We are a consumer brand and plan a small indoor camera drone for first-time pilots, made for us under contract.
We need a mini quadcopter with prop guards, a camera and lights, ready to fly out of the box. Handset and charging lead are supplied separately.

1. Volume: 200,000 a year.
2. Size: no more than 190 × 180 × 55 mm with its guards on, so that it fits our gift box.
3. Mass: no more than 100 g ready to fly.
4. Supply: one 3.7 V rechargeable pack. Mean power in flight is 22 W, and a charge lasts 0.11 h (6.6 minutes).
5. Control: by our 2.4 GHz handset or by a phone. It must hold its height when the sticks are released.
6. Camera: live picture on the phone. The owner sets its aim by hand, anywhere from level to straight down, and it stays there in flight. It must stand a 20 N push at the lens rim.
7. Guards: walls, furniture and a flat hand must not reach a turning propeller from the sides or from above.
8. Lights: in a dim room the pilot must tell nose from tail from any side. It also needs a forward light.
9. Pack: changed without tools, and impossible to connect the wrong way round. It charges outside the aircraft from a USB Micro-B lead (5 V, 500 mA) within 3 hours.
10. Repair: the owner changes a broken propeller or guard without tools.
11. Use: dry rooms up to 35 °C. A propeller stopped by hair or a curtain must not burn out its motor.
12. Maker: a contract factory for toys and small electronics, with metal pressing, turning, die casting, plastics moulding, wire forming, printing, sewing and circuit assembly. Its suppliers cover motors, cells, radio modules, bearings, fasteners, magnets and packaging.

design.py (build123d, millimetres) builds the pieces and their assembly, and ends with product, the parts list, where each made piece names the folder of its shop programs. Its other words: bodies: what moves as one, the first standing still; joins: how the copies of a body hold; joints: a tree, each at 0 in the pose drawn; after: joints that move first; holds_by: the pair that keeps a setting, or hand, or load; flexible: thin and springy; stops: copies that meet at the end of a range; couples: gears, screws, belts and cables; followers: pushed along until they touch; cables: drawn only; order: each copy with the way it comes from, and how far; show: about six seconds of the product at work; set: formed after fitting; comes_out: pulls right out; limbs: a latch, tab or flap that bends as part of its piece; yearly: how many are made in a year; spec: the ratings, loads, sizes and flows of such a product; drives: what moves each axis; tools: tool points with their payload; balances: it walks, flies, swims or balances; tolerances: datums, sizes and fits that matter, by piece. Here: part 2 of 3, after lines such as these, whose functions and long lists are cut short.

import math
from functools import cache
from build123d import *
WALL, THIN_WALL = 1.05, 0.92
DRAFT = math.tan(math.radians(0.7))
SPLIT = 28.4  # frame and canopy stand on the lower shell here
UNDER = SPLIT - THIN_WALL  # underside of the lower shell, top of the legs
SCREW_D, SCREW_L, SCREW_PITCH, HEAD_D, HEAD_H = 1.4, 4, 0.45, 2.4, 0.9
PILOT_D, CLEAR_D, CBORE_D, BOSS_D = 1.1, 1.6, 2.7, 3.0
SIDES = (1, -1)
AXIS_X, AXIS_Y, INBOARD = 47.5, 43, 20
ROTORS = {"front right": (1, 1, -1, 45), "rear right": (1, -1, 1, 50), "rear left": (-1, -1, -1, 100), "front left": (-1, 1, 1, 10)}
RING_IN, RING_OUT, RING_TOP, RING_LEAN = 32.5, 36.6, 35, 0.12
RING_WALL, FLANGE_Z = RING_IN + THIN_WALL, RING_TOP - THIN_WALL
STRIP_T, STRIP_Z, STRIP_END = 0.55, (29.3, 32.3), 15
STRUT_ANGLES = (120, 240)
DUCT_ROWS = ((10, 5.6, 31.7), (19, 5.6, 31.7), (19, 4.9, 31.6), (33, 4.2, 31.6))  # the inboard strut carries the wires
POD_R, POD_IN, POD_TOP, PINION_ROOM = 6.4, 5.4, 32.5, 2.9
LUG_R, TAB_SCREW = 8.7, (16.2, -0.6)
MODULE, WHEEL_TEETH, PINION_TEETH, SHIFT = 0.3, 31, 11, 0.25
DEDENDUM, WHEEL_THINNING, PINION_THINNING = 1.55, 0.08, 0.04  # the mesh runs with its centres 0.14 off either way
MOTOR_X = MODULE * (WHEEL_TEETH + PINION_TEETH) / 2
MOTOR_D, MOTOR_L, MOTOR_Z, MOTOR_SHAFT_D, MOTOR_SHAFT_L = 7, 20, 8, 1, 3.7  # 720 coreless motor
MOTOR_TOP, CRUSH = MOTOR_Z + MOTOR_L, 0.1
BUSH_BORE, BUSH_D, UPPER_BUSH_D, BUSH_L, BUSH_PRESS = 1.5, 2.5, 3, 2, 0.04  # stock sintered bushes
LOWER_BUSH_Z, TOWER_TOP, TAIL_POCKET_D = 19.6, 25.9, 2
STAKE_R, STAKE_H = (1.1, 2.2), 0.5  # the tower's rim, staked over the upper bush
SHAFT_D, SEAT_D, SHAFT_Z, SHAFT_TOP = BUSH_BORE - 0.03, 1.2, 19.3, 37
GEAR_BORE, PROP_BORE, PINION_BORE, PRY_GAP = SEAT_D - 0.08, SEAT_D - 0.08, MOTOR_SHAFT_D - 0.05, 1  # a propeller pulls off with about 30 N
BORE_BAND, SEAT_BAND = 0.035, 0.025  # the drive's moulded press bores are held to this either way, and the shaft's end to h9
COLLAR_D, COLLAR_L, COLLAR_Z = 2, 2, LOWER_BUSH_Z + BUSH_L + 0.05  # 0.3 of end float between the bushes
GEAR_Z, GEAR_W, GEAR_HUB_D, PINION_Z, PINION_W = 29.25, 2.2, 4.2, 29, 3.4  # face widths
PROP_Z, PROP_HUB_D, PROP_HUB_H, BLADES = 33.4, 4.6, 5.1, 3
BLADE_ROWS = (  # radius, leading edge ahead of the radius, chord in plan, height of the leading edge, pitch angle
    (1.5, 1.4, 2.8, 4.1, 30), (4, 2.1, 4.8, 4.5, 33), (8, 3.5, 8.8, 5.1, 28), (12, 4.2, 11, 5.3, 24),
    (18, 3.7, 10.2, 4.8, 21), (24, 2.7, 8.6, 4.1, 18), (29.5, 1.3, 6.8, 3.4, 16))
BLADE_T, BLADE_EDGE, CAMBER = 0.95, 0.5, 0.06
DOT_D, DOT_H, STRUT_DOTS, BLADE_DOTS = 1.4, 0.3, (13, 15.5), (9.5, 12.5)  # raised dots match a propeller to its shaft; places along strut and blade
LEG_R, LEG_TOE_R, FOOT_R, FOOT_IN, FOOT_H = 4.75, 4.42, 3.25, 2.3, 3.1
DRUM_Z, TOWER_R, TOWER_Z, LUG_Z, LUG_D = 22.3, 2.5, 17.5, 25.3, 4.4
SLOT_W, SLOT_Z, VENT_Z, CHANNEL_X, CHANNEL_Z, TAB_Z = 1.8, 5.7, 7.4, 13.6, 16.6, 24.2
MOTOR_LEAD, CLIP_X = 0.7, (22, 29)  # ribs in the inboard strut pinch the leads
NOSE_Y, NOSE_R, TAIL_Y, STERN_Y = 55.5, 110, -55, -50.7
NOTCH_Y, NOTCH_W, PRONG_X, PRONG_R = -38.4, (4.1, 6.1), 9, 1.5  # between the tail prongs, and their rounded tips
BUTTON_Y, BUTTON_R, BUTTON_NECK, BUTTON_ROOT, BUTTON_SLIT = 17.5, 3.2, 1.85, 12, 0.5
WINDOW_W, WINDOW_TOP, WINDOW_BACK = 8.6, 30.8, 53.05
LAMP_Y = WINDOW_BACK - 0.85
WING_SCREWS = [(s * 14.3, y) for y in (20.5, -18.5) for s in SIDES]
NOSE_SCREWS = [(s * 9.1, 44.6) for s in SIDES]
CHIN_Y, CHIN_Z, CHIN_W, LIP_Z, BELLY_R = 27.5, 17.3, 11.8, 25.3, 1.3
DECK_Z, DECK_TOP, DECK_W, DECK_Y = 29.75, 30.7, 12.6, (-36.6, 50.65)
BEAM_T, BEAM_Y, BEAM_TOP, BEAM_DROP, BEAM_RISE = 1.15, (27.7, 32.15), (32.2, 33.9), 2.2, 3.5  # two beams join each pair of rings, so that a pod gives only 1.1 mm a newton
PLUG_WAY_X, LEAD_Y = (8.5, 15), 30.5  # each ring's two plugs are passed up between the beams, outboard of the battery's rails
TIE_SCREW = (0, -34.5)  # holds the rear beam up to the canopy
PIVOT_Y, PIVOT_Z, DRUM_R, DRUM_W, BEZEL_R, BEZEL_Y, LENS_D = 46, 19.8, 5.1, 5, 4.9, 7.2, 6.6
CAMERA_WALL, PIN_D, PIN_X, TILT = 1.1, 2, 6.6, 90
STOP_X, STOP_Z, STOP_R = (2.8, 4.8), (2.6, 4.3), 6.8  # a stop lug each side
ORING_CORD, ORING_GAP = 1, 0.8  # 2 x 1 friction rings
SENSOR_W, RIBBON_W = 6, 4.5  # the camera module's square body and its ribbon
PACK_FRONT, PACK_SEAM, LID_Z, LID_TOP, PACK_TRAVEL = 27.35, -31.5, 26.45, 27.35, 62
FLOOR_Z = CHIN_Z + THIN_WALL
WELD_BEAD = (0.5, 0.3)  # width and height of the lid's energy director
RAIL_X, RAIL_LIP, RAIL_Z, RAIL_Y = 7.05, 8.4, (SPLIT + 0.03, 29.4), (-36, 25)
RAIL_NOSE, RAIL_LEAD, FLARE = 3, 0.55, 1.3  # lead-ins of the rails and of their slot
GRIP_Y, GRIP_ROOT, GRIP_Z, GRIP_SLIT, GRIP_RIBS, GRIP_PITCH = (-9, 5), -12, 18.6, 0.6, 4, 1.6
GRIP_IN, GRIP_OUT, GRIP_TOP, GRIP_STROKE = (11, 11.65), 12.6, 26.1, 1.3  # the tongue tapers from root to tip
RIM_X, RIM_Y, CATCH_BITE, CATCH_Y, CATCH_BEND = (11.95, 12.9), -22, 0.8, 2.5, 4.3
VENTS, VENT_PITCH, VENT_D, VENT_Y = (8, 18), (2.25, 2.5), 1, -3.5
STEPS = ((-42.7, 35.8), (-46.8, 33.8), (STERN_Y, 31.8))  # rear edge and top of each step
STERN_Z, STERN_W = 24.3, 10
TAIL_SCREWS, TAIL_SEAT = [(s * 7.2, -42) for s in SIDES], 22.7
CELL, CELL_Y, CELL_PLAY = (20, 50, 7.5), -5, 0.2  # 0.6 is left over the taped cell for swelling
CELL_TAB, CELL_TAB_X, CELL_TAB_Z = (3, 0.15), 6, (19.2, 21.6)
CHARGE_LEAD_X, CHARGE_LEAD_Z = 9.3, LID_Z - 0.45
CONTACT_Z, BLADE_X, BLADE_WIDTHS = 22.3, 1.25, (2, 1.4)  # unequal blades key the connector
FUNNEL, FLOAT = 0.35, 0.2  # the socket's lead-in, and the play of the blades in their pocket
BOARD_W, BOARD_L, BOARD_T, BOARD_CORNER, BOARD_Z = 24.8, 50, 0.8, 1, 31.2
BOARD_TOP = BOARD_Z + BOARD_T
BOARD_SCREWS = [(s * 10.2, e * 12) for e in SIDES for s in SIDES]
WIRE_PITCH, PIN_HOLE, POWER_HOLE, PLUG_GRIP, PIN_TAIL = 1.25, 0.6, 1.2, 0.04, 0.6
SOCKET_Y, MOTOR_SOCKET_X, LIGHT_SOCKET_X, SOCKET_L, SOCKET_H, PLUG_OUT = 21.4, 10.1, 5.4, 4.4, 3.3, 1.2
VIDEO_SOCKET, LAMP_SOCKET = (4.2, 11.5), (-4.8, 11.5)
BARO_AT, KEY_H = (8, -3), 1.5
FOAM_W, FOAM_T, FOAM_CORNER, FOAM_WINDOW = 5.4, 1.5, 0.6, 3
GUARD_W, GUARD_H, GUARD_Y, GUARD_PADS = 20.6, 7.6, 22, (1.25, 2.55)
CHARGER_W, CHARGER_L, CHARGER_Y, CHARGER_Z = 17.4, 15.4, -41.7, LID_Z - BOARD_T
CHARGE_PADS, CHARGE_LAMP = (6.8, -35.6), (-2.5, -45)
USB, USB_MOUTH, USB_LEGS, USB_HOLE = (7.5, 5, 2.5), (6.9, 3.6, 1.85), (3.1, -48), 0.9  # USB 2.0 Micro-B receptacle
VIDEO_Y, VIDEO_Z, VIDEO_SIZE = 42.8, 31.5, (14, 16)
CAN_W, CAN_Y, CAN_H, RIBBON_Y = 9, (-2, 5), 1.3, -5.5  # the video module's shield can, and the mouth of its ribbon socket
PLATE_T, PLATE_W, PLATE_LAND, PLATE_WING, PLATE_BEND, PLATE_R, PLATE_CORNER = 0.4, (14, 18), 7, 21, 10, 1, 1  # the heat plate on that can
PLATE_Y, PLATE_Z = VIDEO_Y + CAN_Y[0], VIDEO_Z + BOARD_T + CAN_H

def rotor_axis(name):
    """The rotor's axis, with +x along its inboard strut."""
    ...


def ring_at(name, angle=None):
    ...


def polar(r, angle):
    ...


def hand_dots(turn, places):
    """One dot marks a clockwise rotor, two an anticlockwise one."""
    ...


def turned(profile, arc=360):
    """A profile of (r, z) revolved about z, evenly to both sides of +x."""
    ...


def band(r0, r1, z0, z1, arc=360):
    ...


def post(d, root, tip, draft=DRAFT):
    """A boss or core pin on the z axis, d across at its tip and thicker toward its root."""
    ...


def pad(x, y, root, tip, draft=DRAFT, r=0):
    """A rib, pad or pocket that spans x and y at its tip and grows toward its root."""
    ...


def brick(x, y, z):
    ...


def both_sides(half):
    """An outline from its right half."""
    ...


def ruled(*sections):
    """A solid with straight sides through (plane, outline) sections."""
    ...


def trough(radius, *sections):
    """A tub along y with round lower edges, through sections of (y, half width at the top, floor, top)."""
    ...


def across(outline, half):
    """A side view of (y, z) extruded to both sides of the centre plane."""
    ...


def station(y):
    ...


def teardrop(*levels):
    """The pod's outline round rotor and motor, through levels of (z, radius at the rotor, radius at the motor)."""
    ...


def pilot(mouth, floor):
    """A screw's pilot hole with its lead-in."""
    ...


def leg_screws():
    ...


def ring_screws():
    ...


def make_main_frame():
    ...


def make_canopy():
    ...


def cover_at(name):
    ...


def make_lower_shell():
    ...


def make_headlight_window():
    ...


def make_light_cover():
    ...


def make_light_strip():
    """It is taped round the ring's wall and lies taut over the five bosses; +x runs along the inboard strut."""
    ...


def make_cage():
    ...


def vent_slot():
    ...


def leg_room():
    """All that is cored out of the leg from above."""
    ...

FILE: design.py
@cache
def leg_body():
    tab_w = DUCT_ROWS[0][1] / 2
    with BuildPart() as p:
        with Locations((MOTOR_X, 0)):
            add(turned([(0, 0), (FOOT_R - 0.25, 0), (FOOT_R - 0.05, 0.25), (FOOT_R, FOOT_H), (LEG_TOE_R - 0.3, FOOT_H + 0.6), (LEG_TOE_R, FOOT_H + 1.3), (LEG_R - 0.1, DRUM_Z + 0.5), (0, DRUM_Z + 0.5)]))
        add(teardrop((DRUM_Z, POD_R - 0.35, LEG_R - 0.2), (DRUM_Z + 0.3, POD_R - 0.07, LEG_R - 0.07), (UNDER, POD_R, LEG_R)))
        add(teardrop((TOWER_Z, TOWER_R, TOWER_R + 0.6), (DRUM_Z + 0.1, TOWER_R + 0.06, TOWER_R + 0.66)))
        add(pad((MOTOR_X + 3, CHANNEL_X), (-2, 2), UNDER, CHANNEL_Z))
        add(pad((MOTOR_X + 3, DUCT_ROWS[1][0] - 0.04), (-tab_w + 0.04, tab_w - 0.04), UNDER, TAB_Z))
        for angle in STRUT_ANGLES:
            add(pad((3, LUG_R + LUG_D / 2), (-LUG_D / 2, LUG_D / 2), UNDER, LUG_Z, r=LUG_D / 2 - 0.05), rotation=(0, 0, angle))
        add(band(POD_IN - 0.05, POD_IN + 0.4, UNDER - 0.1, UNDER + 0.5, 146), rotation=(0, 0, 180))  # pilot lip
        add([leg_room(), vent_slot()], mode=Mode.SUBTRACT)
        with Locations((MOTOR_X, 0)):
            add(post(2 * FOOT_IN - 0.1, -1, FOOT_H + 1.1), mode=Mode.SUBTRACT)
        add(pad((TAB_SCREW[0] - 1.6, TAB_SCREW[0] + 1.8), (-tab_w + 0.9, tab_w - 0.9), TAB_Z - 1, UNDER - 1, r=0.3), mode=Mode.SUBTRACT)
        with Locations(*leg_screws()[1:]):
            add(post(CBORE_D - 0.1, LUG_Z - 1, UNDER - 1), mode=Mode.SUBTRACT)
        with Locations(*leg_screws()):
            add(post(CLEAR_D, UNDER - 1.5, UNDER + 1, 0), mode=Mode.SUBTRACT)
    return p.part


@cache
def make_leg():
    with BuildPart() as p:
        add([leg_body(), band(*STAKE_R, TOWER_TOP, TOWER_TOP + STAKE_H)])
    return p.part


def gear_outline(teeth, shift, thinning):
    """Involute teeth at 20 degrees, one of them on +x; radial flanks and a round root leave room for the other wheel's tips."""
    pitch, pressure = MODULE * teeth / 2, math.radians(20)
    base, root, tip = pitch * math.cos(pressure), pitch + MODULE * (shift - DEDENDUM), pitch + MODULE * (shift + 1)
    thick = MODULE * (math.pi / 2 + 2 * shift * math.tan(pressure)) - thinning

    def half_angle(r):
        roll = math.acos(min(base / r, 1))
        return math.degrees(thick / (2 * pitch) + math.tan(pressure) - pressure - math.tan(roll) + roll)

    foot = root + 0.3 * MODULE
    start = max(base, foot + 0.03)
    radii = [start + (tip - start) * k / 3 for k in range(4)]
    with BuildSketch() as s:
        with BuildLine():
            for k in range(teeth):
                at, step = 360 * k / teeth, 360 / teeth
                for way in SIDES:
                    Spline(*[polar(r, at + way * half_angle(r)) for r in radii])
                    Line(*[polar(r, at + way * half_angle(start)) for r in (foot, start)])
                Line(*[polar(tip, at + way * half_angle(tip)) for way in SIDES])
                ThreePointArc(polar(foot, at + half_angle(start)), polar(root, at + step / 2), polar(foot, at + step - half_angle(start)))
        make_face()
    return s.sketch


def hub_bore(d, length, lead=0.2):
    return turned([(0, 0), (d / 2 + lead, 0), (d / 2, 0.3), (d / 2, length), (0, length)])


@cache
def make_main_gear():
    with BuildPart() as p:
        extrude(gear_outline(WHEEL_TEETH, -SHIFT, WHEEL_THINNING), amount=GEAR_W, dir=(0, 0, 1))
        add(post(GEAR_HUB_D - 0.2, GEAR_W, PROP_Z - PRY_GAP - GEAR_Z))
        add(hub_bore(GEAR_BORE, PROP_Z - GEAR_Z, 0.06), mode=Mode.SUBTRACT)  # its face stops on the shaft's shoulder
    return p.part


@cache
def make_pinion():
    with BuildPart() as p:
        extrude(gear_outline(PINION_TEETH, SHIFT, PINION_THINNING), amount=PINION_W, dir=(0, 0, 1))
        add(hub_bore(PINION_BORE, MOTOR_TOP + MOTOR_SHAFT_L - PINION_Z), mode=Mode.SUBTRACT)  # blind: it stops on the shaft's end
    return p.part


def shaft_profile():
    """The collar bears the lift against the upper bush; the bush passes over the thinner end, whose shoulder stops the wheel."""
    r, collar, step, length = SHAFT_D / 2, COLLAR_Z - SHAFT_Z, GEAR_Z - SHAFT_Z, SHAFT_TOP - SHAFT_Z
    return [(0, 0), (r - 0.15, 0), (r, 0.3), (r, collar), (COLLAR_D / 2, collar), (COLLAR_D / 2, collar + COLLAR_L), (r, collar + COLLAR_L), (r, step), (SEAT_D / 2, step),
            (SEAT_D / 2, length - 0.3), (SEAT_D / 2 - 0.15, length), (0, length)]


def make_rotor_shaft():
    with BuildPart() as p:
        add(turned(shaft_profile()))
    return p.part


def blade_line(row, turn, reach=0.0):
    """Leading edge, middle and trailing edge of a blade's camber line, as (y, z)."""
    _, ahead, chord, height, pitch = row
    slope = math.tan(math.radians(pitch))
    return [(turn * (ahead - s), height - slope * s + 4 * CAMBER * s * (1 - s / chord)) for s in (-reach, chord / 2, chord + reach)]


def blade(turn):
    with BuildPart() as p:
        for row in BLADE_ROWS:
            line = blade_line(row, turn)
            top, bottom = ([(y, z + way * t / 2) for (y, z), t in zip(line, (BLADE_EDGE, BLADE_T, BLADE_EDGE))] for way in SIDES)
            with BuildSketch(Plane.YZ.offset(row[0])):
                with BuildLine():
                    ThreePointArc(*top)
                    Line(top[2], bottom[2])
                    ThreePointArc(*reversed(bottom))
                    Line(bottom[0], top[0])
                make_face()
        loft()
        raised = Pos(0, 0, DOT_H) * p.part
        for x in hand_dots(turn, BLADE_DOTS):  # the dots follow the blade's upper face
            add(raised & Pos(x, 0) * post(DOT_D, 0, 9))
    return p.part


def propeller(turn):
    r = PROP_HUB_D / 2
    with BuildPart() as p:
        add(turned([(0, 0), (r - 0.04, 0), (r, 2.4), (r - 0.04, PROP_HUB_H - 0.25), (r - 0.25, PROP_HUB_H), (r - 0.55, PROP_HUB_H), (r - 0.7, PROP_HUB_H - 0.35), (0, PROP_HUB_H - 0.35)]))
        one = blade(turn)
        with PolarLocations(0, BLADES):
            add(one)
        add(hub_bore(PROP_BORE, SHAFT_TOP - PROP_Z), mode=Mode.SUBTRACT)  # blind: it stops on the shaft's end, clear of the wheel
        add(post(1.1, PROP_HUB_H, PROP_HUB_H - 0.65), mode=Mode.SUBTRACT)
    return p.part


@cache
def make_propeller_ccw():
    return propeller(1)


@cache
def make_propeller_cw():
    return propeller(-1)


# ---------------------------------------------------------------- camera, about its pivot
def along_y(part):
    return part.rotate(Axis.X, -90)


def camera_drum(inset=0.0):
    r, w = DRUM_R - inset, DRUM_W - inset
    with BuildPart() as p:
        Cylinder(r, 2 * w + 1, rotation=(0, 90, 0))
        with BuildSketch():
            Polygon(*both_sides([(w - 6 * DRAFT, -6), (w, 0), (w - 6 * DRAFT, 6)]), align=None)
        extrude(amount=6, both=True, mode=Mode.INTERSECT)
    return p.part


def pivot_pins(d):
    with BuildPart() as p:
        for s in SIDES:
            add(turned([(0, DRUM_W - CAMERA_WALL - 0.05), (d / 2, DRUM_W - CAMERA_WALL - 0.05), (d / 2, PIN_X - 0.3), (d / 2 - 0.3, PIN_X), (0, PIN_X)]), rotation=(0, s * 90, 0))
    return p.part


def lens_bore(inset=0.0):
    r = BEZEL_R - CAMERA_WALL - 0.1 + inset
    return along_y(turned([(0, 0), (r, 0), (r - 0.08, BEZEL_Y - 1.2 + inset), (0, BEZEL_Y - 1.2 + inset)]))


@cache
def make_camera_front():
    with BuildPart() as p:
        add(camera_drum())
        split(bisect_by=Plane.XZ, keep=Keep.BOTTOM)
        add(along_y(turned([(0, 0), (BEZEL_R, 0), (BEZEL_R - 0.09, BEZEL_Y - 0.3), (BEZEL_R - 0.35, BEZEL_Y), (0, BEZEL_Y)])))
        add([camera_drum(CAMERA_WALL), lens_bore(), pivot_pins(PIN_D + 0.06)], mode=Mode.SUBTRACT)
        add(along_y(turned([(0, 0), (LENS_D / 2 - 0.25, 0), (LENS_D / 2 - 0.25, BEZEL_Y - 0.4), (LENS_D / 2 + 0.15, BEZEL_Y), (0, BEZEL_Y)])), mode=Mode.SUBTRACT)
        x = SENSOR_W / 2 + 0.02
        for s in SIDES:  # four ribs clock the module by its square body
            for up in SIDES:
                add(ruled(*[(Plane.XY.offset(up * z), [(s * u, v) for u, v in ((x + 0.25, 0), (x, 0.3), (x, 3.6), (DRUM_W - 0.9, 3.6), (DRUM_W - 0.9, 0))]) for z in (2, 2.9)]) & camera_drum(0.3))
    return p.part


@cache
def make_camera_back():
    with BuildPart() as p:
        add(camera_drum())
        split(bisect_by=Plane.XZ, keep=Keep.TOP)
        add([brick([s * x for x in STOP_X], (-STOP_R, -2), STOP_Z) for s in SIDES])
        add(camera_drum(CAMERA_WALL), mode=Mode.SUBTRACT)
        add(pivot_pins(PIN_D))
        add(brick((-RIBBON_W / 2 - 0.4, RIBBON_W / 2 + 0.4), (-6, 0.5), (STOP_Z[0], STOP_Z[0] + 1)), mode=Mode.SUBTRACT)  # the ribbon's slot
    return p.part


# ---------------------------------------------------------------- battery
def pack_tub(inset=0.0):
    """The battery case's outside; with an inset, the room in it."""
    top = LID_Z + bool(inset)
    floor = min(CHIN_Z + inset, FLOOR_Z)
    lean = DRAFT * (LID_Z - floor)
    half = CHIN_W - inset - lean
    with BuildPart() as p:
        add(pad((-half, half), (PACK_SEAM + inset + lean, PACK_FRONT - inset - lean), top, floor))
        fillet(p.edges().group_by(Axis.Z)[0].filter_by(Axis.Y), BELLY_R - inset)
    return p.part


def socket_notch():
    return pad((-3.05, 3.05), (PACK_FRONT - 1.5, PACK_FRONT + 0.3), LID_Z + 1, CONTACT_Z - 1.9)


def grip_slits(side):
    """The slits under and in front of a pinch catch."""
    x, front = (side * (CHIN_W - WALL - 0.2), side * (GRIP_OUT + 1)), GRIP_Y[1] + GRIP_SLIT
    return [brick(x, (GRIP_ROOT, front), (GRIP_Z, GRIP_Z + GRIP_SLIT)), brick(x, (GRIP_Y[1], front), (GRIP_Z, LID_Z + 1))]


def catch_relief(side):
    """The room behind a catch's tongue, which keeps it off the cell when it is pinched."""
    return ruled(*[(Plane.XY.offset(z), [(side * x, y) for x, y in ((10.4, GRIP_ROOT), (GRIP_IN[0] - lean, GRIP_ROOT), (GRIP_IN[1] - lean, GRIP_Y[1]), (10.4, GRIP_Y[1]))])
                   for z, lean in ((GRIP_Z + 0.1, 0.11), (LID_TOP + 0.5, 0))])


def lead_notches():
    """Where the charge board's leads pass from the tail into the case."""
    return [brick((s * (CHARGE_LEAD_X - 0.6), s * (CHARGE_LEAD_X + 0.6)), (PACK_SEAM - 1.6, PACK_SEAM + 1.3), (CHARGE_LEAD_Z - 0.45, LID_Z + 1)) for s in SIDES]


def weld_seam(section):
    """A section of (sideways, depth) run along the case's rim, clear of the catches, the socket and the leads."""
    x, rear, front, gap = CHIN_W - WALL / 2, PACK_SEAM + WALL / 2, PACK_FRONT - WALL / 2, GRIP_SLIT + 0.3
    runs = [((1 - CHARGE_LEAD_X, rear), (CHARGE_LEAD_X - 1, rear))]
    for s in SIDES:
        runs += [((s * x, rear + gap), (s * x, GRIP_ROOT - gap)), ((s * x, GRIP_Y[1] + gap), (s * x, front - gap)), ((s * 3.5, front), (s * (x - gap), front))]
    ways = [(Vector(end) - Vector(start)).normalized() for start, end in runs]
    return [ruled(*[(Plane((*point, LID_Z), x_dir=way.cross(Vector(0, 0, 1)), z_dir=way), section) for point in run]) for run, way in zip(runs, ways)]


def weld_melt():
    """The energy director as welded: it fills a shallow groove in the rim."""
    width, height = WELD_BEAD
    return weld_seam(both_sides([(width / 2, 0), (width / 2, height / 2)]))


@cache
def make_battery_case():
    y0, y1 = GRIP_Y
    with BuildPart() as room:
        add(pack_tub(WALL))
        for s in SIDES:  # slots of the protection board; pads that centre the cell, the rear ones also the catches' roots
            for y in (GUARD_Y - WALL - 0.15, GUARD_Y + BOARD_T + 0.15):
                add(pad((s * (GUARD_W / 2 - 0.6), s * CHIN_W), (y, y + WALL), CHIN_Z, LID_Z - 2.5), mode=Mode.SUBTRACT)
            for y in ((GRIP_ROOT - 5, GRIP_ROOT - 0.15), (14, 15)):
                add(pad((s * (CELL[0] / 2 + CELL_PLAY + 0.1), s * CHIN_W), y, CHIN_Z, LID_Z), mode=Mode.SUBTRACT)
    with BuildPart() as p:
        add(pack_tub())
        add([room.part, socket_notch(), *lead_notches(), *weld_melt()], mode=Mode.SUBTRACT)
        with Locations((0, VENT_Y, CHIN_Z)), GridLocations(*VENT_PITCH, *VENTS):
            Cylinder(VENT_D / 2, 2 * THIN_WALL + 0.2, mode=Mode.SUBTRACT)
        for s in SIDES:  # pinch catches: a ribbed tongue, rooted at the rear, with a barb that ramps in from the front
            barb = RIM_X[0] + CATCH_BITE
            add(brick((s * (CHIN_W - 0.3), s * GRIP_OUT), (GRIP_ROOT - 1.5, y1), (GRIP_Z + GRIP_SLIT, GRIP_TOP)))
            add([*grip_slits(s), brick((s * 10.4, s * (GRIP_OUT + 1)), (GRIP_ROOT, y1), (GRIP_TOP, LID_Z + 1))], mode=Mode.SUBTRACT)
            with BuildSketch(Plane.XY.offset(GRIP_TOP)):
                Polygon(*[(s * x, y) for x, y in ((GRIP_IN[0], CATCH_Y), (barb, CATCH_Y), (barb, CATCH_Y + 0.9), (RIM_X[0] - 0.05, y1), (GRIP_IN[0], y1))], align=None)
            extrude(amount=LID_TOP - GRIP_TOP, dir=(0, 0, 1))
            add(catch_relief(s), mode=Mode.SUBTRACT)
            with Locations((s * GRIP_OUT, (y0 + y1) / 2, CONTACT_Z + 0.3)), Locations(*[(0, 0, GRIP_PITCH * (k - (GRIP_RIBS - 1) / 2)) for k in range(GRIP_RIBS)]):
                Box(0.7, y1 - y0 - 1, 0.9)
    return p.part


def tail_steps(inset=0.0):
    """The three steps that show between the canopy's prongs; with an inset, the room under them."""
    low = LID_Z - bool(inset)
    side, front = [(NOTCH_Y, low)], NOTCH_Y
    for y, z in STEPS:
        side += [(front, z - inset), (y + inset + 0.07, z - inset)]
        front = y + inset + 0.04
    side.append((STERN_Y + inset, low))
    with BuildPart() as p:
        for z, lean in ((low, 0), (STEPS[0][1] + 1, 0.14)):
            g = inset + lean
            with BuildSketch(Plane.XY.offset(z)) as s:
                Polygon(*both_sides([(NOTCH_W[1] - 0.75 - g, STERN_Y - 0.5), (NOTCH_W[0] - 0.45 - g, NOTCH_Y - 0.45 - g)]), align=None)
                fillet(s.vertices().group_by(Axis.Y)[-1], 2.2 - g)
        loft(ruled=True)
        add(across(side, 10), mode=Mode.INTERSECT)
    return p.part


def rail(side):
    """A lipped rail whose nose tapers from the side and from below."""
    def section(y, lead):
        web, lip = RAIL_X - lead, RAIL_X - 0.3 if lead else RAIL_LIP
        return station(y), [(side * x, z) for x, z in ((RAIL_X - WALL, LID_TOP - 0.1), (web, LID_TOP - 0.1), (web, RAIL_Z[0] + lead), (lip, RAIL_Z[0] + lead), (lip, RAIL_Z[1]), (RAIL_X - WALL, RAIL_Z[1]))]
    return ruled(section(RAIL_Y[0], 0), section(RAIL_Y[1] - RAIL_NOSE, 0), section(RAIL_Y[1], RAIL_LEAD))


def usb_notch():
    return brick((-USB[0] / 2 - 0.1, USB[0] / 2 + 0.1), (STERN_Y - 1, STERN_Y + USB[1] + 0.2), (LID_Z - 1, LID_Z + USB[2] + 0.1))


@cache
def lid_body():
    with BuildPart() as p:
        with BuildSketch(Plane.XY.offset(LID_Z)):
            Polygon(*both_sides([(STERN_W, STERN_Y), (CHIN_W, PACK_SEAM), (CHIN_W, PACK_FRONT)]), align=None)
            with Locations((0, GRIP_ROOT)), GridLocations(2 * CHIN_W, 1, 2, 1):  # these edges stop the catches
                Rectangle(2 * (CHIN_W - GRIP_IN[1] + GRIP_STROKE + 0.05), GRIP_Y[1] - GRIP_ROOT + GRIP_SLIT, align=(Align.CENTER, Align.MIN), mode=Mode.SUBTRACT)
        extrude(amount=LID_TOP - LID_Z)
        inner, front = CHIN_W - WALL - 0.1, PACK_FRONT - WALL - 0.1
        for s in SIDES:  # rails, the front edge's lead-in, and ribs that locate the lid in the case
            add(rail(s))
            add(Pos(s * (RAIL_X + 3), 0) * across([(PACK_FRONT - 1.5, LID_TOP), (PACK_FRONT, LID_TOP - 0.4), (PACK_FRONT, LID_TOP)], 3), mode=Mode.SUBTRACT)
            add(brick((s * 4, s * inner), (front - WALL, front), (LID_Z - 0.8, LID_Z + 0.1)))
            add(brick((s * (inner - THIN_WALL), s * inner), (-27, -22), (LID_Z - 0.7, LID_Z + 0.1)))
        add(brick((-3, 3), (PACK_FRONT - WALL, PACK_FRONT - 0.05), (CONTACT_Z + 1.95, LID_Z + 0.1)))  # keeps the socket down
        add(brick((-8, 8), (PACK_SEAM - 2.2, PACK_SEAM - 1.2), (LID_Z - 0.8, LID_Z + 0.1)))
        add(tail_steps())
        add([tail_steps(THIN_WALL), usb_notch()], mode=Mode.SUBTRACT)
        with Locations(*TAIL_SCREWS):
            add(post(BOSS_D - 0.1, LID_Z + 0.1, TAIL_SEAT + 1))
            add(pilot(TAIL_SEAT + 1, LID_TOP + 0.1), mode=Mode.SUBTRACT)
    return p.part


def make_battery_lid():
    with BuildPart() as p:
        add([lid_body(), *weld_melt()])
    return p.part


def tail_tub(inset=0.0):
    top, front = LID_Z + bool(inset), PACK_SEAM - 0.1
    with BuildPart() as p:
        add(trough(BELLY_R - inset, *[(y, half - inset, z + 1.07 * inset, top) for y, half, z in ((front, CHIN_W, CHIN_Z), (STERN_Y, STERN_W, STERN_Z))]))
        add(pad((-20, 20), (STERN_Y + inset + 0.13, front - inset - 0.13), top, top - 10), mode=Mode.INTERSECT)
    return p.part


def tail_counterbores():
    return [Pos(x, y) * post(CBORE_D, CHIN_Z, TAIL_SEAT) for x, y in TAIL_SCREWS]


@cache
def make_battery_tail():
    with BuildPart() as room:
        add(tail_tub(WALL))
        for x, y in TAIL_SCREWS:
            add(pad((x - math.copysign(2.3, x), math.copysign(14, x)), (y - 2.3, y + 2.3), CHIN_Z, TAIL_SEAT + 1, r=1.9), mode=Mode.SUBTRACT)
            for ledge in (-48, -38):  # the charge board lies on these
                add(pad((math.copysign(CHARGER_W / 2 - 0.8, x), math.copysign(14, x)), (ledge - 0.45, ledge + 0.45), CHIN_Z, CHARGER_Z), mode=Mode.SUBTRACT)
    with BuildPart() as p:
        add(tail_tub())
        add([room.part, *tail_counterbores(), *lead_notches()], mode=Mode.SUBTRACT)
        add(Pos(CHARGE_LAMP) * post(VENT_D, CHIN_Z, CHARGER_Z, 0), mode=Mode.SUBTRACT)  # shows the charge lamp
        with Locations(*TAIL_SCREWS):
            add(post(CLEAR_D, TAIL_SEAT - 1, TAIL_SEAT + 1.5, 0), mode=Mode.SUBTRACT)
    return p.part

# ---------------------------------------------------------------- boards
def pin_row(poles, pitch=WIRE_PITCH):
    return [(k - (poles - 1) / 2) * pitch for k in range(poles)]


def ring_socket(name, x):
    """Where a ring's motor or light socket stands; its mouth faces its own +y."""
    side, end = ROTORS[name][:2]
    return Location((side * x, end * SOCKET_Y, BOARD_TOP), (0, 0, 0 if end > 0 else 180))


def flight_board_holes():
    """Each socket's pin holes as (x, y, diameter)."""
    holes = {f"{kind} {name}": [(*tuple((ring_socket(name, x) * Pos(u, 0)).position)[:2], PIN_HOLE) for u in pin_row(2)]
             for kind, x in (("motor", MOTOR_SOCKET_X), ("light", LIGHT_SOCKET_X)) for name in ROTORS}
    holes["video"] = [(VIDEO_SOCKET[0] + u, VIDEO_SOCKET[1], PIN_HOLE) for u in pin_row(4)]
    holes["lamp"] = [(LAMP_SOCKET[0] + u, LAMP_SOCKET[1], PIN_HOLE) for u in pin_row(2)]
    holes["power"] = [(u, SOCKET_Y, POWER_HOLE) for u in pin_row(2, 2 * BLADE_X)]
    return holes


def guard_board_holes():
    return [(u, 0, POWER_HOLE) for u in pin_row(2, 2 * BLADE_X)]


def charger_holes():
    return [(s * USB_LEGS[0], USB_LEGS[1] - CHARGER_Y, USB_HOLE) for s in SIDES]


def bare_board(width, length, corner, holes):
    with BuildPart() as p:
        with BuildSketch():
            RectangleRounded(width, length, corner)
            for x, y, d in holes:
                with Locations((x, y)):
                    Circle(d / 2, mode=Mode.SUBTRACT)
        extrude(amount=BOARD_T)
    return p.part


def make_flight_board():
    return bare_board(BOARD_W, BOARD_L, BOARD_CORNER, [*sum(flight_board_holes().values(), []), *((x, y, CLEAR_D) for x, y in BOARD_SCREWS)])


def make_protection_board():
    return bare_board(GUARD_W, GUARD_H, BOARD_CORNER, guard_board_holes())


def make_charge_board():
    with BuildPart() as p:
        add(bare_board(CHARGER_W, CHARGER_L, BOARD_CORNER, charger_holes()))
        with BuildSketch():  # the lid's bosses locate it
            with Locations(*[(x + math.copysign(1, x), y - CHARGER_Y) for x, y in TAIL_SCREWS]):
                SlotCenterToCenter(2, BOSS_D + 0.2)
        extrude(amount=BOARD_T, mode=Mode.SUBTRACT)
    return p.part


def plate_outline(allowance):
    """The heat plate in the flat, as (x, y, corner radius): its land lies toward +y, and its wing begins behind the bend."""
    (land, wing), tail = (w / 2 for w in PLATE_W), -allowance - PLATE_WING
    half = [(wing, tail, PLATE_CORNER), (wing, 1.2, PLATE_CORNER / 2), (land, 1.2, PLATE_CORNER / 2), (land, PLATE_LAND, PLATE_CORNER)]
    return [*half, *((-x, y, r) for x, y, r in reversed(half))]


def make_heat_plate():
    """Its land is taped on the video module's can, and its wing rises over the front sockets."""
    reach = PLATE_R + PLATE_T
    with BuildPart() as p:
        with BuildSketch(Plane.YZ):
            with BuildLine():
                for r in (reach, PLATE_R):
                    bend = CenterArc((0, reach), r, -90, -PLATE_BEND)
                    Line(bend @ 0, (PLATE_LAND, reach - r))
                    Line(bend @ 1, bend @ 1 + (bend % 1) * PLATE_WING)
                Line((PLATE_LAND, 0), (PLATE_LAND, PLATE_T))
                Line(*[Vector(0, reach) + Vector(polar(r, -90 - PLATE_BEND)) + Vector(polar(PLATE_WING, 180 - PLATE_BEND)) for r in (reach, PLATE_R)])
            make_face()
        extrude(amount=PLATE_W[1] / 2, both=True)
        fillet(p.edges().filter_by(lambda e: e.length < 1.01 * PLATE_T and e.center().Y < -1), PLATE_CORNER)
        with BuildSketch() as s:
            corners = [corner for corner in plate_outline(0) if corner[1] > 0]
            Polygon(*[corner[:2] for corner in corners], (-PLATE_W[1] / 2, -PLATE_WING - 1), (PLATE_W[1] / 2, -PLATE_WING - 1), align=None)
            for x, y, r in corners:
                fillet(s.vertices().sort_by_distance((x, y, 0))[0], r)
        extrude(amount=PLATE_WING, both=True, mode=Mode.INTERSECT)
    return p.part


def foam_pad(window):
    with BuildPart() as p:
        with BuildSketch():
            RectangleRounded(FOAM_W, FOAM_W, FOAM_CORNER)
            if window:
                RectangleRounded(window, window, FOAM_CORNER / 2, mode=Mode.SUBTRACT)
        extrude(amount=FOAM_T)
    return p.part


def make_barometer_collar():
    return foam_pad(FOAM_WINDOW)


def make_barometer_foam():
    return foam_pad(0)


# ---------------------------------------------------------------- bought parts
def make_motor():
    r = MOTOR_D / 2
    with BuildPart() as p:
        add(turned([(0, 0), (r - 0.15, 0), (r, 0.15), (r, MOTOR_L - 0.25), (r - 0.25, MOTOR_L), (1, MOTOR_L), (1, MOTOR_L + 0.5), (MOTOR_SHAFT_D / 2 + 0.02, MOTOR_L + 0.5), (MOTOR_SHAFT_D / 2 + 0.02, 1), (0, 1)]))
    return p.part


def make_motor_shaft():
    r, top = MOTOR_SHAFT_D / 2, MOTOR_L + MOTOR_SHAFT_L
    with BuildPart() as p:
        add(turned([(0, 1.05), (r, 1.05), (r, top - 0.15), (r - 0.15, top), (0, top)]))
    return p.part


def bush(d):
    with BuildPart() as p:
        add(turned([(BUSH_BORE / 2, 0), (d / 2 - 0.08, 0), (d / 2, 0.2), (d / 2, BUSH_L), (BUSH_BORE / 2, BUSH_L)]))
    return p.part


def screw(countersunk):
    r, head = SCREW_D / 2, HEAD_D / 2
    top = 0 if countersunk else HEAD_H
    crown = [(r, r - head - 0.1), (head, -0.1), (head, 0)] if countersunk else [(r, 0), (head, 0), (head, 0.55), (head - 0.4, top)]
    with BuildPart() as p:
        add(turned([(0, -SCREW_L), (r - 0.3, -SCREW_L), (r, 0.4 - SCREW_L), *crown, (0, top)]))
        with BuildSketch(Plane.XY.offset(top)):
            Rectangle(1.3, 0.35)
            Rectangle(0.35, 1.3)
        extrude(amount=-0.5, mode=Mode.SUBTRACT)
    return p.part


def plug_nose(poles, depth, grip=0.0):
    """The part of a plug that enters its socket, along -y from the mouth, with its key rib."""
    half = pin_row(poles)[-1] + 0.9 + grip / 2
    with BuildPart() as p:
        add(brick((-half, half), (-depth, 0), (-1, 1)))
        add(brick((-0.3, 0.3), (-depth, 0), (1, 1.3)))
    return p.part


def plug(poles):
    half = pin_row(poles)[-1] + 1.2
    with BuildPart() as p:
        add(plug_nose(poles, 2.8, PLUG_GRIP))
        chamfer(p.edges().group_by(Axis.Y)[0].group_by(Axis.Z)[0], 0.3)
        add(brick((-half, half), (0, PLUG_OUT), (-1.1, 1.3)))
    return p.part


def socket_mouth(upright):
    return Location((0, 0, SOCKET_L - 0.6), (90, 0, 0)) if upright else Pos(0, SOCKET_L - 1, SOCKET_H / 2 - 0.1)


def socket(poles, upright=False):
    half = pin_row(poles)[-1] + 1.4
    with BuildPart() as p:
        add(brick((-half, half), (-1.75, 1.55), (0, SOCKET_L - 0.6)) if upright else brick((-half, half), (-1, SOCKET_L - 1), (0, SOCKET_H)))
        add(socket_mouth(upright) * plug_nose(poles, 2.9), mode=Mode.SUBTRACT)
        with Locations(*[(u, 0) for u in pin_row(poles)]):  # the pins are cropped after soldering
            Box(0.32, 0.32, BOARD_T + PIN_TAIL, align=(Align.CENTER, Align.CENTER, Align.MAX))
    return p.part


def make_power_key():
    with BuildPart() as p:
        add(brick((-2, 2), (-1.5, 1.5), (0, KEY_H - 0.45)))
        add(post(1.9, KEY_H, 0.3, 0), mode=Mode.SUBTRACT)
    return p.part


def make_power_key_cap():
    with BuildPart() as p:
        add(post(1.8, 0.6, KEY_H, 0))
    return p.part


def contact_blades(*rows):
    """Both blades, or their slots, through rows of (y, what is added to the thickness a side, what to the width)."""
    return [ruled(*[(station(y), [(s * BLADE_X + u * (0.25 + thick), v * (w / 2 + wide)) for u, v in ((-1, -1), (1, -1), (1, 1), (-1, 1))]) for y, thick, wide in rows])
            for s, w in zip(SIDES, BLADE_WIDTHS)]


def make_battery_blades():
    with BuildPart() as p:
        add(brick((-4, 4), (CHIN_Y + 1.15, 32.65), (-2, 2)))
        add(contact_blades((GUARD_Y + 1.8, -0.17, -0.4), (GUARD_Y + 2.6, 0, 0), (CHIN_Y + 1.3, 0, 0)))
    return p.part


def make_battery_socket():
    with BuildPart() as p:
        add(brick((-3, 3), (GUARD_Y + BOARD_T, PACK_FRONT - 0.1), (-1.9, 1.9)))
        add(contact_blades((GUARD_Y + 1.6, 0.03, 0.1), (PACK_FRONT - 0.9, 0.03, 0.1), (PACK_FRONT - 0.1, 0.03 + FUNNEL, 0.1 + FUNNEL)), mode=Mode.SUBTRACT)
        add([brick((u - 0.3, u + 0.3), (GUARD_Y - 0.3, GUARD_Y + 1), (-0.3, 0.3)) for u in pin_row(2, 2 * BLADE_X)])
    return p.part


def make_cell():
    with BuildPart() as p:
        Box(*CELL, align=(Align.CENTER, Align.CENTER, Align.MIN))
        fillet(p.edges().filter_by(Axis.Y), 1.5)
        (width, t), (low, high), end = CELL_TAB, (z - FLOOR_Z for z in CELL_TAB_Z), GUARD_Y - CELL_Y
        with Locations(*[(s * CELL_TAB_X, 0) for s in SIDES]):  # its tabs are soldered flat on the board, which is then folded up
            add(across([(CELL[1] / 2, low), (end, low), (end, high), (end - t, high), (end - t, low + t), (CELL[1] / 2, low + t)], width / 2))
    return p.part


def make_charging_socket():
    """It stands on z = 0, with its mouth at y = 0."""
    (width, length, height), (mouth, depth, gap) = USB, USB_MOUTH
    wall = (height - gap) / 2
    with BuildPart() as p:
        add(brick((-width / 2, width / 2), (0, length), (0, height)))
        add(ruled(*[(station(y), both_sides([(mouth / 2 - 0.75, wall), (mouth / 2, wall + 0.75), (mouth / 2, wall + gap)])) for y in (0, depth)]), mode=Mode.SUBTRACT)
        add(brick((-2.5, 2.5), (0.8, depth), (wall + gap - 0.9, wall + gap - 0.3)))
        with Locations(*[(s * USB_LEGS[0], USB_LEGS[1] - STERN_Y) for s in SIDES]):
            Box(0.3, 0.6, BOARD_T, align=(Align.CENTER, Align.CENTER, Align.MAX))
    return p.part


def make_video_module():
    w, length = VIDEO_SIZE
    with BuildPart() as p:
        Box(w, length, BOARD_T, align=(Align.CENTER, Align.CENTER, Align.MIN))
        add(brick((-CAN_W / 2, CAN_W / 2), CAN_Y, (BOARD_T, BOARD_T + CAN_H)))  # shield can
        add(brick((-1.6, 1.6), (6.2, 7.6), (BOARD_T, BOARD_T + 0.9)))  # chip aerial
        add(brick((-3.5, 3.5), (RIBBON_Y, RIBBON_Y + 3), (BOARD_T, BOARD_T + 1.1)))  # ribbon socket, facing the rear
        add(brick((-RIBBON_W / 2 - 0.05, RIBBON_W / 2 + 0.05), (RIBBON_Y, RIBBON_Y + 2), (BOARD_T + 0.35, BOARD_T + 0.75)), mode=Mode.SUBTRACT)
    return p.part


def make_camera_module():
    r, seat = LENS_D / 2, BEZEL_Y - 1.2
    with BuildPart() as p:
        add(brick((-SENSOR_W / 2, SENSOR_W / 2), (-0.6, 2), (-SENSOR_W / 2, SENSOR_W / 2)))
        add(along_y(turned([(0, 2), (r + 0.2, 2), (r + 0.2, seat), (r - 0.3, seat), (r - 0.3, seat + 0.7), (r - 0.7, seat + 0.7), (1.5, seat + 0.1), (1.5, seat - 0.4), (0, seat - 0.4)])))
    return p.part


def make_lens():
    seat = BEZEL_Y - 1.2
    with BuildPart() as p:
        with BuildSketch():
            with BuildLine():
                crown = RadiusArc((1.5, seat + 0.1), (0, seat + 0.55), -2.7)
                Polyline(crown @ 1, (0, seat - 0.4), (1.5, seat - 0.4), crown @ 0)
            make_face()
        revolve(axis=Axis.Y)
    return p.part


def make_friction_ring():
    with BuildPart() as p:
        Torus((PIN_D + ORING_CORD) / 2, ORING_CORD / 2)
    return p.part


def make_headlight_strip():
    with BuildPart() as p:
        add(brick((-7, 7), (0, 0.25), (-1.5, 1.5)))
        add(brick((-6.5, 6.5), (0.25, WINDOW_BACK - LAMP_Y), (-1, 1)))  # the emitters' phosphor band
    return p.part


# ---------------------------------------------------------------- assembly
CW = [name for name in ROTORS if ROTORS[name][2] < 0]
CCW = [name for name in ROTORS if ROTORS[name][2] > 0]
FRONT = [name for name in ROTORS if ROTORS[name][1] > 0]
REAR = [name for name in ROTORS if ROTORS[name][1] < 0]
PIVOT = Pos(0, PIVOT_Y, PIVOT_Z)
UPWARD = Rot(180, 0, 0)
RING_SOCKETS = [ring_socket(name, x) for x in (MOTOR_SOCKET_X, LIGHT_SOCKET_X) for name in ROTORS]
GUARD_AT = Location((0, GUARD_Y, CONTACT_Z), (-90, 0, 0))


def propeller_at(name):
    return ring_at(name) * Pos(0, 0, PROP_Z) * Rot(0, 0, ROTORS[name][3])


if __name__ == "__main__":
    cover, strip, motor, motor_shaft = make_light_cover(), make_light_strip(), make_motor(), make_motor_shaft()
    pan_screw, flat_screw, ring_plug = screw(False), screw(True), plug(2)
    assembly = Compound(children=[
        Location() * make_main_frame(),  # Main frame-1
        Location() * make_lower_shell(),  # Lower shell-1
        Location() * make_canopy(),  # Canopy-1
        Location() * make_headlight_window(),  # Headlight window-1
        Pos(0, LAMP_Y, DECK_Z + 0.2) * make_headlight_strip(),  # Headlight strip-1
        *[cover_at(name) * cover for name in FRONT],  # Front light cover
        *[cover_at(name) * cover for name in REAR],  # Rear light cover
        *[rotor_axis(name) * strip for name in FRONT],  # Green light strip
        *[rotor_axis(name) * strip for name in REAR],  # Blue light strip
        *[ring_at(name) * make_cage() for name in ROTORS],  # Cage
        *[rotor_axis(name) * make_leg() for name in ROTORS],  # Leg
        *[rotor_axis(name) * Pos(MOTOR_X, 0, MOTOR_Z) * motor for name in CW],  # Motor A
        *[rotor_axis(name) * Pos(MOTOR_X, 0, MOTOR_Z) * motor for name in CCW],  # Motor B
        *[rotor_axis(name) * Pos(MOTOR_X, 0, MOTOR_Z) * motor_shaft for name in CW],  # Motor A rotor
        *[rotor_axis(name) * Pos(MOTOR_X, 0, MOTOR_Z) * motor_shaft for name in CCW],  # Motor B rotor
        *[rotor_axis(name) * Pos(MOTOR_X, 0, PINION_Z) * make_pinion() for name in ROTORS],  # Pinion
        *[rotor_axis(name) * Pos(0, 0, GEAR_Z) * make_main_gear() for name in ROTORS],  # Main gear
        *[rotor_axis(name) * Pos(0, 0, SHAFT_Z) * make_rotor_shaft() for name in ROTORS],  # Rotor shaft
        *[rotor_axis(name) * Pos(0, 0, LOWER_BUSH_Z) * bush(BUSH_D) for name in ROTORS],  # Lower bush
        *[rotor_axis(name) * Pos(0, 0, TOWER_TOP - BUSH_L) * bush(UPPER_BUSH_D) for name in ROTORS],  # Upper bush
        *[propeller_at(name) * make_propeller_cw() for name in CW],  # Propeller CW
        *[propeller_at(name) * make_propeller_ccw() for name in CCW],  # Propeller CCW
        PIVOT * make_camera_front(),  # Camera front-1
        PIVOT * make_camera_back(),  # Camera back-1
        PIVOT * make_camera_module(),  # Camera module-1
        PIVOT * make_lens(),  # Lens-1
        *[PIVOT * Location((s * (DRUM_W + ORING_GAP / 2), 0, 0), (0, 90, 0)) * make_friction_ring() for s in SIDES],  # Friction ring
        Pos(0, VIDEO_Y, VIDEO_Z) * make_video_module(),  # Video module-1
        Pos(0, PLATE_Y, PLATE_Z) * make_heat_plate(),  # Heat plate-1
        Pos(0, 0, BOARD_Z) * make_flight_board(),  # Flight board-1
        Pos(*BARO_AT, BOARD_TOP) * make_barometer_collar(),  # Barometer collar-1
        Pos(*BARO_AT, BOARD_TOP + FOAM_T) * make_barometer_foam(),  # Barometer foam-1
        Pos(0, BUTTON_Y, BOARD_TOP) * make_power_key(),  # Power key-1
        Pos(0, BUTTON_Y, BOARD_TOP) * make_power_key_cap(),  # Power key cap-1
        *[place * socket(2) for place in RING_SOCKETS],  # Ring socket
        Pos(*LAMP_SOCKET, BOARD_TOP) * socket(2, upright=True),  # Headlight socket-1
        Pos(*VIDEO_SOCKET, BOARD_TOP) * socket(4, upright=True),  # Video socket-1
        *[place * socket_mouth(False) * ring_plug for place in RING_SOCKETS],  # Lead plug
        Pos(*LAMP_SOCKET, BOARD_TOP) * socket_mouth(True) * ring_plug,  # Lead plug-9
        Pos(*VIDEO_SOCKET, BOARD_TOP) * socket_mouth(True) * plug(4),  # Video plug-1
        Pos(0, 0, CONTACT_Z) * make_battery_blades(),  # Battery blades-1
        Location() * make_battery_case(),  # Battery case-1
        Location() * make_battery_lid(),  # Battery lid-1
        Location() * make_battery_tail(),  # Battery tail-1
        Pos(0, CELL_Y, FLOOR_Z) * make_cell(),  # Cell-1
        GUARD_AT * make_protection_board(),  # Protection board-1
        Pos(0, 0, CONTACT_Z) * make_battery_socket(),  # Battery socket-1
        Pos(0, CHARGER_Y, CHARGER_Z) * make_charge_board(),  # Charge board-1
        Pos(0, STERN_Y, LID_Z) * make_charging_socket(),  # Charging socket-1
        *[rotor_axis(name) * Pos(*at, UNDER - 1) * UPWARD * pan_screw for name in ROTORS for at in leg_screws()],  # Pan screw
        *[Pos(*at, BOARD_TOP) * pan_screw for at in BOARD_SCREWS],  # Pan screw
        *[Pos(*at, UNDER) * UPWARD * pan_screw for at in NOSE_SCREWS],  # Pan screw
        *[Pos(*at, TAIL_SEAT) * UPWARD * pan_screw for at in TAIL_SCREWS],  # Pan screw
        Pos(*TIE_SCREW, DECK_Z) * UPWARD * pan_screw,  # Pan screw-21
        *[rotor_axis(name) * Pos(*at, UNDER + 0.1) * UPWARD * flat_screw for name in ROTORS for at in ring_screws()],  # Countersunk screw
        *[Pos(*at, UNDER + 0.1) * UPWARD * flat_screw for at in WING_SCREWS],  # Countersunk screw
    ])


# ---------------------------------------------------------------- product
NUMBER = {name: k + 1 for k, name in enumerate(ROTORS)}
RATIO = WHEEL_TEETH / PINION_TEETH
SCREW_THREAD = [{"male": True, "d": SCREW_D, "pitch": -SCREW_PITCH, "from": [0, 0, 0], "to": [0, 0, -SCREW_L]}]
GREY = "#c9cacd plastic"
MOTOR_NAME = "coreless DC motor 720 with knurled shaft, 3.7 V, 70000 rpm, 0.4 ohm, 1.8 A rated, 2.3 A peak, "
STRIP_NAME = "self-adhesive flexible LED strip, 3.7 V 60 mA, "
CAMERA_NAME = "camera module 720p with lens and ribbon, 2.8 V 0.1 W"
KEY_NAME = "tactile switch 4 x 3 x 1.5, 50 mA"


def motor_of(name, part=""):
    kind, group = ("A", CW) if name in CW else ("B", CCW)
    return f"Motor {kind}{part}-{group.index(name) + 1}"


def propeller_of(name):
    return f"Propeller CW-{CW.index(name) + 1}" if name in CW else f"Propeller CCW-{CCW.index(name) + 1}"


def strip_of(name):
    return f"Green light strip-{FRONT.index(name) + 1}" if name in FRONT else f"Blue light strip-{REAR.index(name) + 1}"


def cover_of(name):
    return f"Front light cover-{FRONT.index(name) + 1}" if name in FRONT else f"Rear light cover-{REAR.index(name) + 1}"


def copies(piece, first, last):
    return [f"{piece}-{k}" for k in range(first, last + 1)]


def spot(place, point=(0, 0, 0)):
    return [round(v, 2) for v in (place * Pos(*point)).position]


def way(point, heading, place=Location(), body="frame"):
    """A point of a cable with its direction."""
    ahead = (place * Pos(*heading)).position - place.position
    return [body, spot(place, point), [round(v, 3) for v in ahead.normalized()]]


def into_plug(place, u, upright=False):
    return way((u, PLUG_OUT, 0), (0, -1, 0), place * socket_mouth(upright))


def motor_lead(name, pole):
    """From the can's end, up the leg, along the inboard strut and up between the beams to the flight board."""
    axis, y, z = rotor_axis(name), MOTOR_LEAD / 2 * pole, 29.3 + MOTOR_LEAD / 2 * pole
    side, end = ROTORS[name][:2]
    return [way((MOTOR_X, y, MOTOR_Z), (0, 0, -1), axis), way((MOTOR_X + 2.1, y, MOTOR_Z - 1.9), (1, 0, 0), axis), way((MOTOR_X + 4.2, y, MOTOR_Z), (0, 0, 1), axis),
            way((MOTOR_X + 4.2, y, CHANNEL_Z + 2), (0, 0, 1), axis), way((11.7, y + 0.2, UNDER - 1), (0, 0.1, 1), axis), way((14.7, 1.25, z), (1, 0, 0), axis),
            way((17, 1.25, z), (1, 0, 0), axis), way((CLIP_X[0], y, 29.6), (1, 0, 0), axis), way((RING_IN + 0.5, y, 29.8), (1, 0, 0.1), axis),
            way((RING_OUT, y, 32), (1, 0, 0.7), axis), way((side * (MOTOR_SOCKET_X + 0.3) + end * pole * 0.5, end * BEAM_Y[0], BEAM_TOP[0] + 1.1), (-0.4 * side, -end, 0.15)),
            into_plug(ring_socket(name, MOTOR_SOCKET_X), pole * WIRE_PITCH / 2)]


def light_lead(name, pole):
    """From the strip's end, under the web and up between the beams to the flight board."""
    side, end = ROTORS[name][:2]
    along, r, y = (0, side * end, 0), 34.5 + 0.25 * pole, end * (LEAD_Y + 0.3 * pole)
    return [way((RING_WALL + 0.35, 0, sum(STRIP_Z) / 2 + 0.6 * pole), along, ring_at(name, STRIP_END - INBOARD)), way((r, 0, SPLIT + 0.6), along, ring_at(name, 2.8 - INBOARD)),
            way((side * 11.8, y, DECK_Z - 0.2), (-side, 0, 0.6)), way((side * 8.4, y, BEAM_TOP[0] + 0.6), (-side, -0.1 * end, 0.6)),
            into_plug(ring_socket(name, LIGHT_SOCKET_X), pole * WIRE_PITCH / 2)]


def under_plate(at, u):
    """Back under the heat plate, over the front sockets and down into an upright plug."""
    x = at[0] + u
    return [way((x, 26.5, BOARD_TOP + SOCKET_H + 0.35), (0, -1, 0.15)), way((x, 19.5, 36.7), (0, -1, 0.3)), way((x, at[1] + 2.3, 39.2), (0, -1, 0)), into_plug(Pos(*at, BOARD_TOP), u, True)]


def charge_lead(side):
    """From the charge board's underside, along the cell's upper edge, to the back of the protection board."""
    x, z, ahead = side * CHARGE_LEAD_X, CHARGE_LEAD_Z, (0, 1, 0)
    points = (((side * CHARGE_PADS[0], CHARGE_PADS[1], CHARGER_Z - 0.25), (side, 0, 0)), ((x, CHARGE_PADS[1] + 1, CHARGER_Z - 0.2), (0, 1, 0.3)), ((x, PACK_SEAM - 1.2, z), ahead),
              ((x, CELL_Y + CELL[1] / 2 - 1, z), ahead), ((side * 6, GUARD_Y - 1.4, z - 0.4), (-side, 0, -0.1)), ((side * GUARD_PADS[0], GUARD_Y - 1.2, CONTACT_Z + 1), (0, 0, -1)),
              ((side * GUARD_PADS[0], GUARD_Y - 0.25, CONTACT_Z - GUARD_PADS[1]), (-0.3 * side, 0.3, -1)))
    return [way(point, heading, body="battery") for point, heading in points]


def press_bore(d, z):
    """A moulded bore on a piece's axis, held close about its size."""
    return {"at": [0, 0, z], "d": d, "size": [-BORE_BAND, BORE_BAND]}


def cable(d, colour, through):
    return {"d": d, "finish": f"{colour} plastic", "through": through}


product = {
    "name": "Ring-guarded mini camera quadcopter",
    "yearly": 200000,
    "balances": True,
    "pieces": {
        "Main frame": {"folder": "main_frame", "material": "ABS", "finish": GREY},
        "Lower shell": {"folder": "lower_shell", "material": "ABS", "finish": GREY},
        "Canopy": {"folder": "canopy", "material": "ABS", "finish": GREY},
        "Headlight window": {"folder": "headlight_window", "material": "PC", "finish": "#f4f6f8 plastic"},
        "Front light cover": {"folder": "light_cover", "material": "PP", "finish": "#b5eea0 plastic"},
        "Rear light cover": {"folder": "light_cover", "material": "PP", "finish": "#a9c9f4 plastic"},
        "Cage": {"folder": "cage", "material": "PP", "finish": "#d6d7da plastic"},
        "Leg": {"folder": "leg", "material": "ABS", "finish": GREY, "set": True},
        "Pinion": {"folder": "pinion", "material": "PA6", "finish": "#8c8c8e plastic"},
        "Main gear": {"folder": "main_gear", "material": "acetal (POM)", "finish": "black plastic"},
        "Rotor shaft": {"folder": "rotor_shaft", "material": "stainless steel 304", "finish": "stainless steel"},
        "Propeller CW": {"folder": "propeller_cw", "material": "PP", "finish": "#26272b plastic"},
        "Propeller CCW": {"folder": "propeller_ccw", "material": "PP", "finish": "#26272b plastic"},
        "Camera front": {"folder": "camera_front", "material": "ABS", "finish": GREY},
        "Camera back": {"folder": "camera_back", "material": "ABS", "finish": GREY},
        "Battery case": {"folder": "battery_case", "material": "ABS", "finish": GREY},
        "Battery lid": {"folder": "battery_lid", "material": "ABS", "finish": GREY},
        "Battery tail": {"folder": "battery_tail", "material": "ABS", "finish": GREY},
        "Flight board": {"folder": "flight_board", "material": "FR4", "finish": "green"},
        "Protection board": {"folder": "protection_board", "material": "FR4", "finish": "green"},
        "Charge board": {"folder": "charge_board", "material": "FR4", "finish": "green"},
        "Heat plate": {"folder": "heat_plate", "material": "aluminium 1050-H14", "finish": "black anodised aluminium"},
        "Barometer collar": {"folder": "barometer_collar", "material": "foam", "finish": "black foam"},
        "Barometer foam": {"folder": "barometer_foam", "material": "foam", "finish": "black foam"},
        "Motor A": {"bought": MOTOR_NAME + "anticlockwise", "material": "steel", "finish": "nickel", "grams": 3.15},
        "Motor A rotor": {"bought": MOTOR_NAME + "anticlockwise", "material": "steel", "finish": "stainless steel", "grams": 0.12},
        "Motor B": {"bought": MOTOR_NAME + "clockwise", "material": "steel", "finish": "nickel", "grams": 3.15},
        "Motor B rotor": {"bought": MOTOR_NAME + "clockwise", "material": "steel", "finish": "stainless steel", "grams": 0.12},
        "Lower bush": {"bought": "oiled sintered bronze bush 1.5 x 2.5 x 2", "material": "sintered bronze", "finish": "bronze", "grams": 0.04},
        "Upper bush": {"bought": "oiled sintered bronze bush 1.5 x 3 x 2", "material": "sintered bronze", "finish": "bronze", "grams": 0.07},
        "Green light strip": {"bought": STRIP_NAME + "green, 3 x 199", "finish": "#5fe03a plastic", "grams": 0.27, "flexible": True},
        "Blue light strip": {"bought": STRIP_NAME + "blue, 3 x 199", "finish": "#3a8cf0 plastic", "grams": 0.27, "flexible": True},
        "Headlight strip": {"bought": STRIP_NAME + "white, 3 x 14", "finish": "white plastic", "grams": 0.05},
        "Camera module": {"bought": CAMERA_NAME, "finish": "#1c1c1e plastic", "grams": 0.4},
        "Lens": {"bought": CAMERA_NAME, "material": "glass", "finish": "#33445e plastic", "grams": 0.02},
        "Friction ring": {"bought": "ORING 2x1", "material": "rubber NBR", "finish": "black rubber"},
        "Video module": {"bought": "Wi-Fi video module with aerial, 3.7 V 1 W", "finish": "#1d4f8f plastic", "grams": 1.2},
        "Power key": {"bought": KEY_NAME, "finish": "stainless steel", "grams": 0.04},
        "Power key cap": {"bought": KEY_NAME, "finish": "black plastic", "grams": 0.01},
        "Ring socket": {"bought": "keyed board socket 1.25 mm, 2 poles, right angle, 2.5 A", "finish": "#efe8d2 plastic", "grams": 0.06},
        "Headlight socket": {"bought": "keyed board socket 1.25 mm, 2 poles, upright, 2.5 A", "finish": "#efe8d2 plastic", "grams": 0.06},
        "Video socket": {"bought": "keyed board socket 1.25 mm, 4 poles, upright, 2.5 A", "finish": "#efe8d2 plastic", "grams": 0.1},
        "Lead plug": {"bought": "keyed wire plug 1.25 mm, 2 poles, 2.5 A", "finish": "white plastic", "grams": 0.03},
        "Video plug": {"bought": "keyed wire plug 1.25 mm, 4 poles, 2.5 A", "finish": "white plastic", "grams": 0.06},
        "Battery blades": {"bought": "battery blade plug 2.5 mm, 2 poles, keyed, 10 A", "finish": "black plastic", "grams": 0.3},
        "Battery socket": {"bought": "battery blade socket 2.5 mm, 2 poles, keyed, 10 A", "finish": "black plastic", "grams": 0.25},
        "Charging socket": {"bought": "USB Micro-B receptacle, right angle, 5 V 1.8 A", "material": "steel", "finish": "nickel", "grams": 0.2},
        "Cell": {"bought": "lithium polymer cell 752050, 3.7 V 800 mAh 25C", "finish": "aluminium", "grams": 16.5},
        "Pan screw": {"bought": "pan head tapping screw PA 1.4 x 4, cross recess", "material": "steel", "finish": "blackened steel", "grams": 0.06, "threads": SCREW_THREAD},
        "Countersunk screw": {"bought": "countersunk tapping screw KA 1.4 x 4, cross recess", "material": "steel", "finish": "blackened steel", "grams": 0.05,
                              "threads": [{**SCREW_THREAD[0], "from": [0, 0, -0.6]}]},
    },
    "tolerances": {
        **{f"Propeller {hand}": {"features": [press_bore(PROP_BORE, (SHAFT_TOP - PROP_Z) / 2)]} for hand in ("CW", "CCW")},
        "Main gear": {"features": [press_bore(GEAR_BORE, GEAR_W / 2)]},
        "Pinion": {"features": [press_bore(PINION_BORE, PINION_W / 2)]},
        "Leg": {"features": [press_bore(BUSH_D - BUSH_PRESS, LOWER_BUSH_Z + BUSH_L / 2), press_bore(UPPER_BUSH_D - BUSH_PRESS, TOWER_TOP - BUSH_L / 2)]},
        "Rotor shaft": {"features": [{"at": [SEAT_D / 2, 0, (PROP_Z + SHAFT_TOP) / 2 - SHAFT_Z], "size": [-SEAT_BAND, 0]}]},
    },
    "bodies": {
        "frame": ["Main frame-1"],
        **{f"{name} rotor": [f"Rotor shaft-{k}", f"Main gear-{k}", propeller_of(name)] for name, k in NUMBER.items()},
        **{f"{name} motor": [motor_of(name, " rotor"), f"Pinion-{k}"] for name, k in NUMBER.items()},
        "camera": ["Camera front-1", "Camera back-1", "Camera module-1", "Lens-1", *copies("Friction ring", 1, 2)],
        "battery": ["Battery case-1", "Battery lid-1", "Battery tail-1", "Cell-1", "Protection board-1", "Battery socket-1", "Charge board-1", "Charging socket-1", *copies("Pan screw", 19, 20)],
        "key": ["Power key cap-1"],
    },
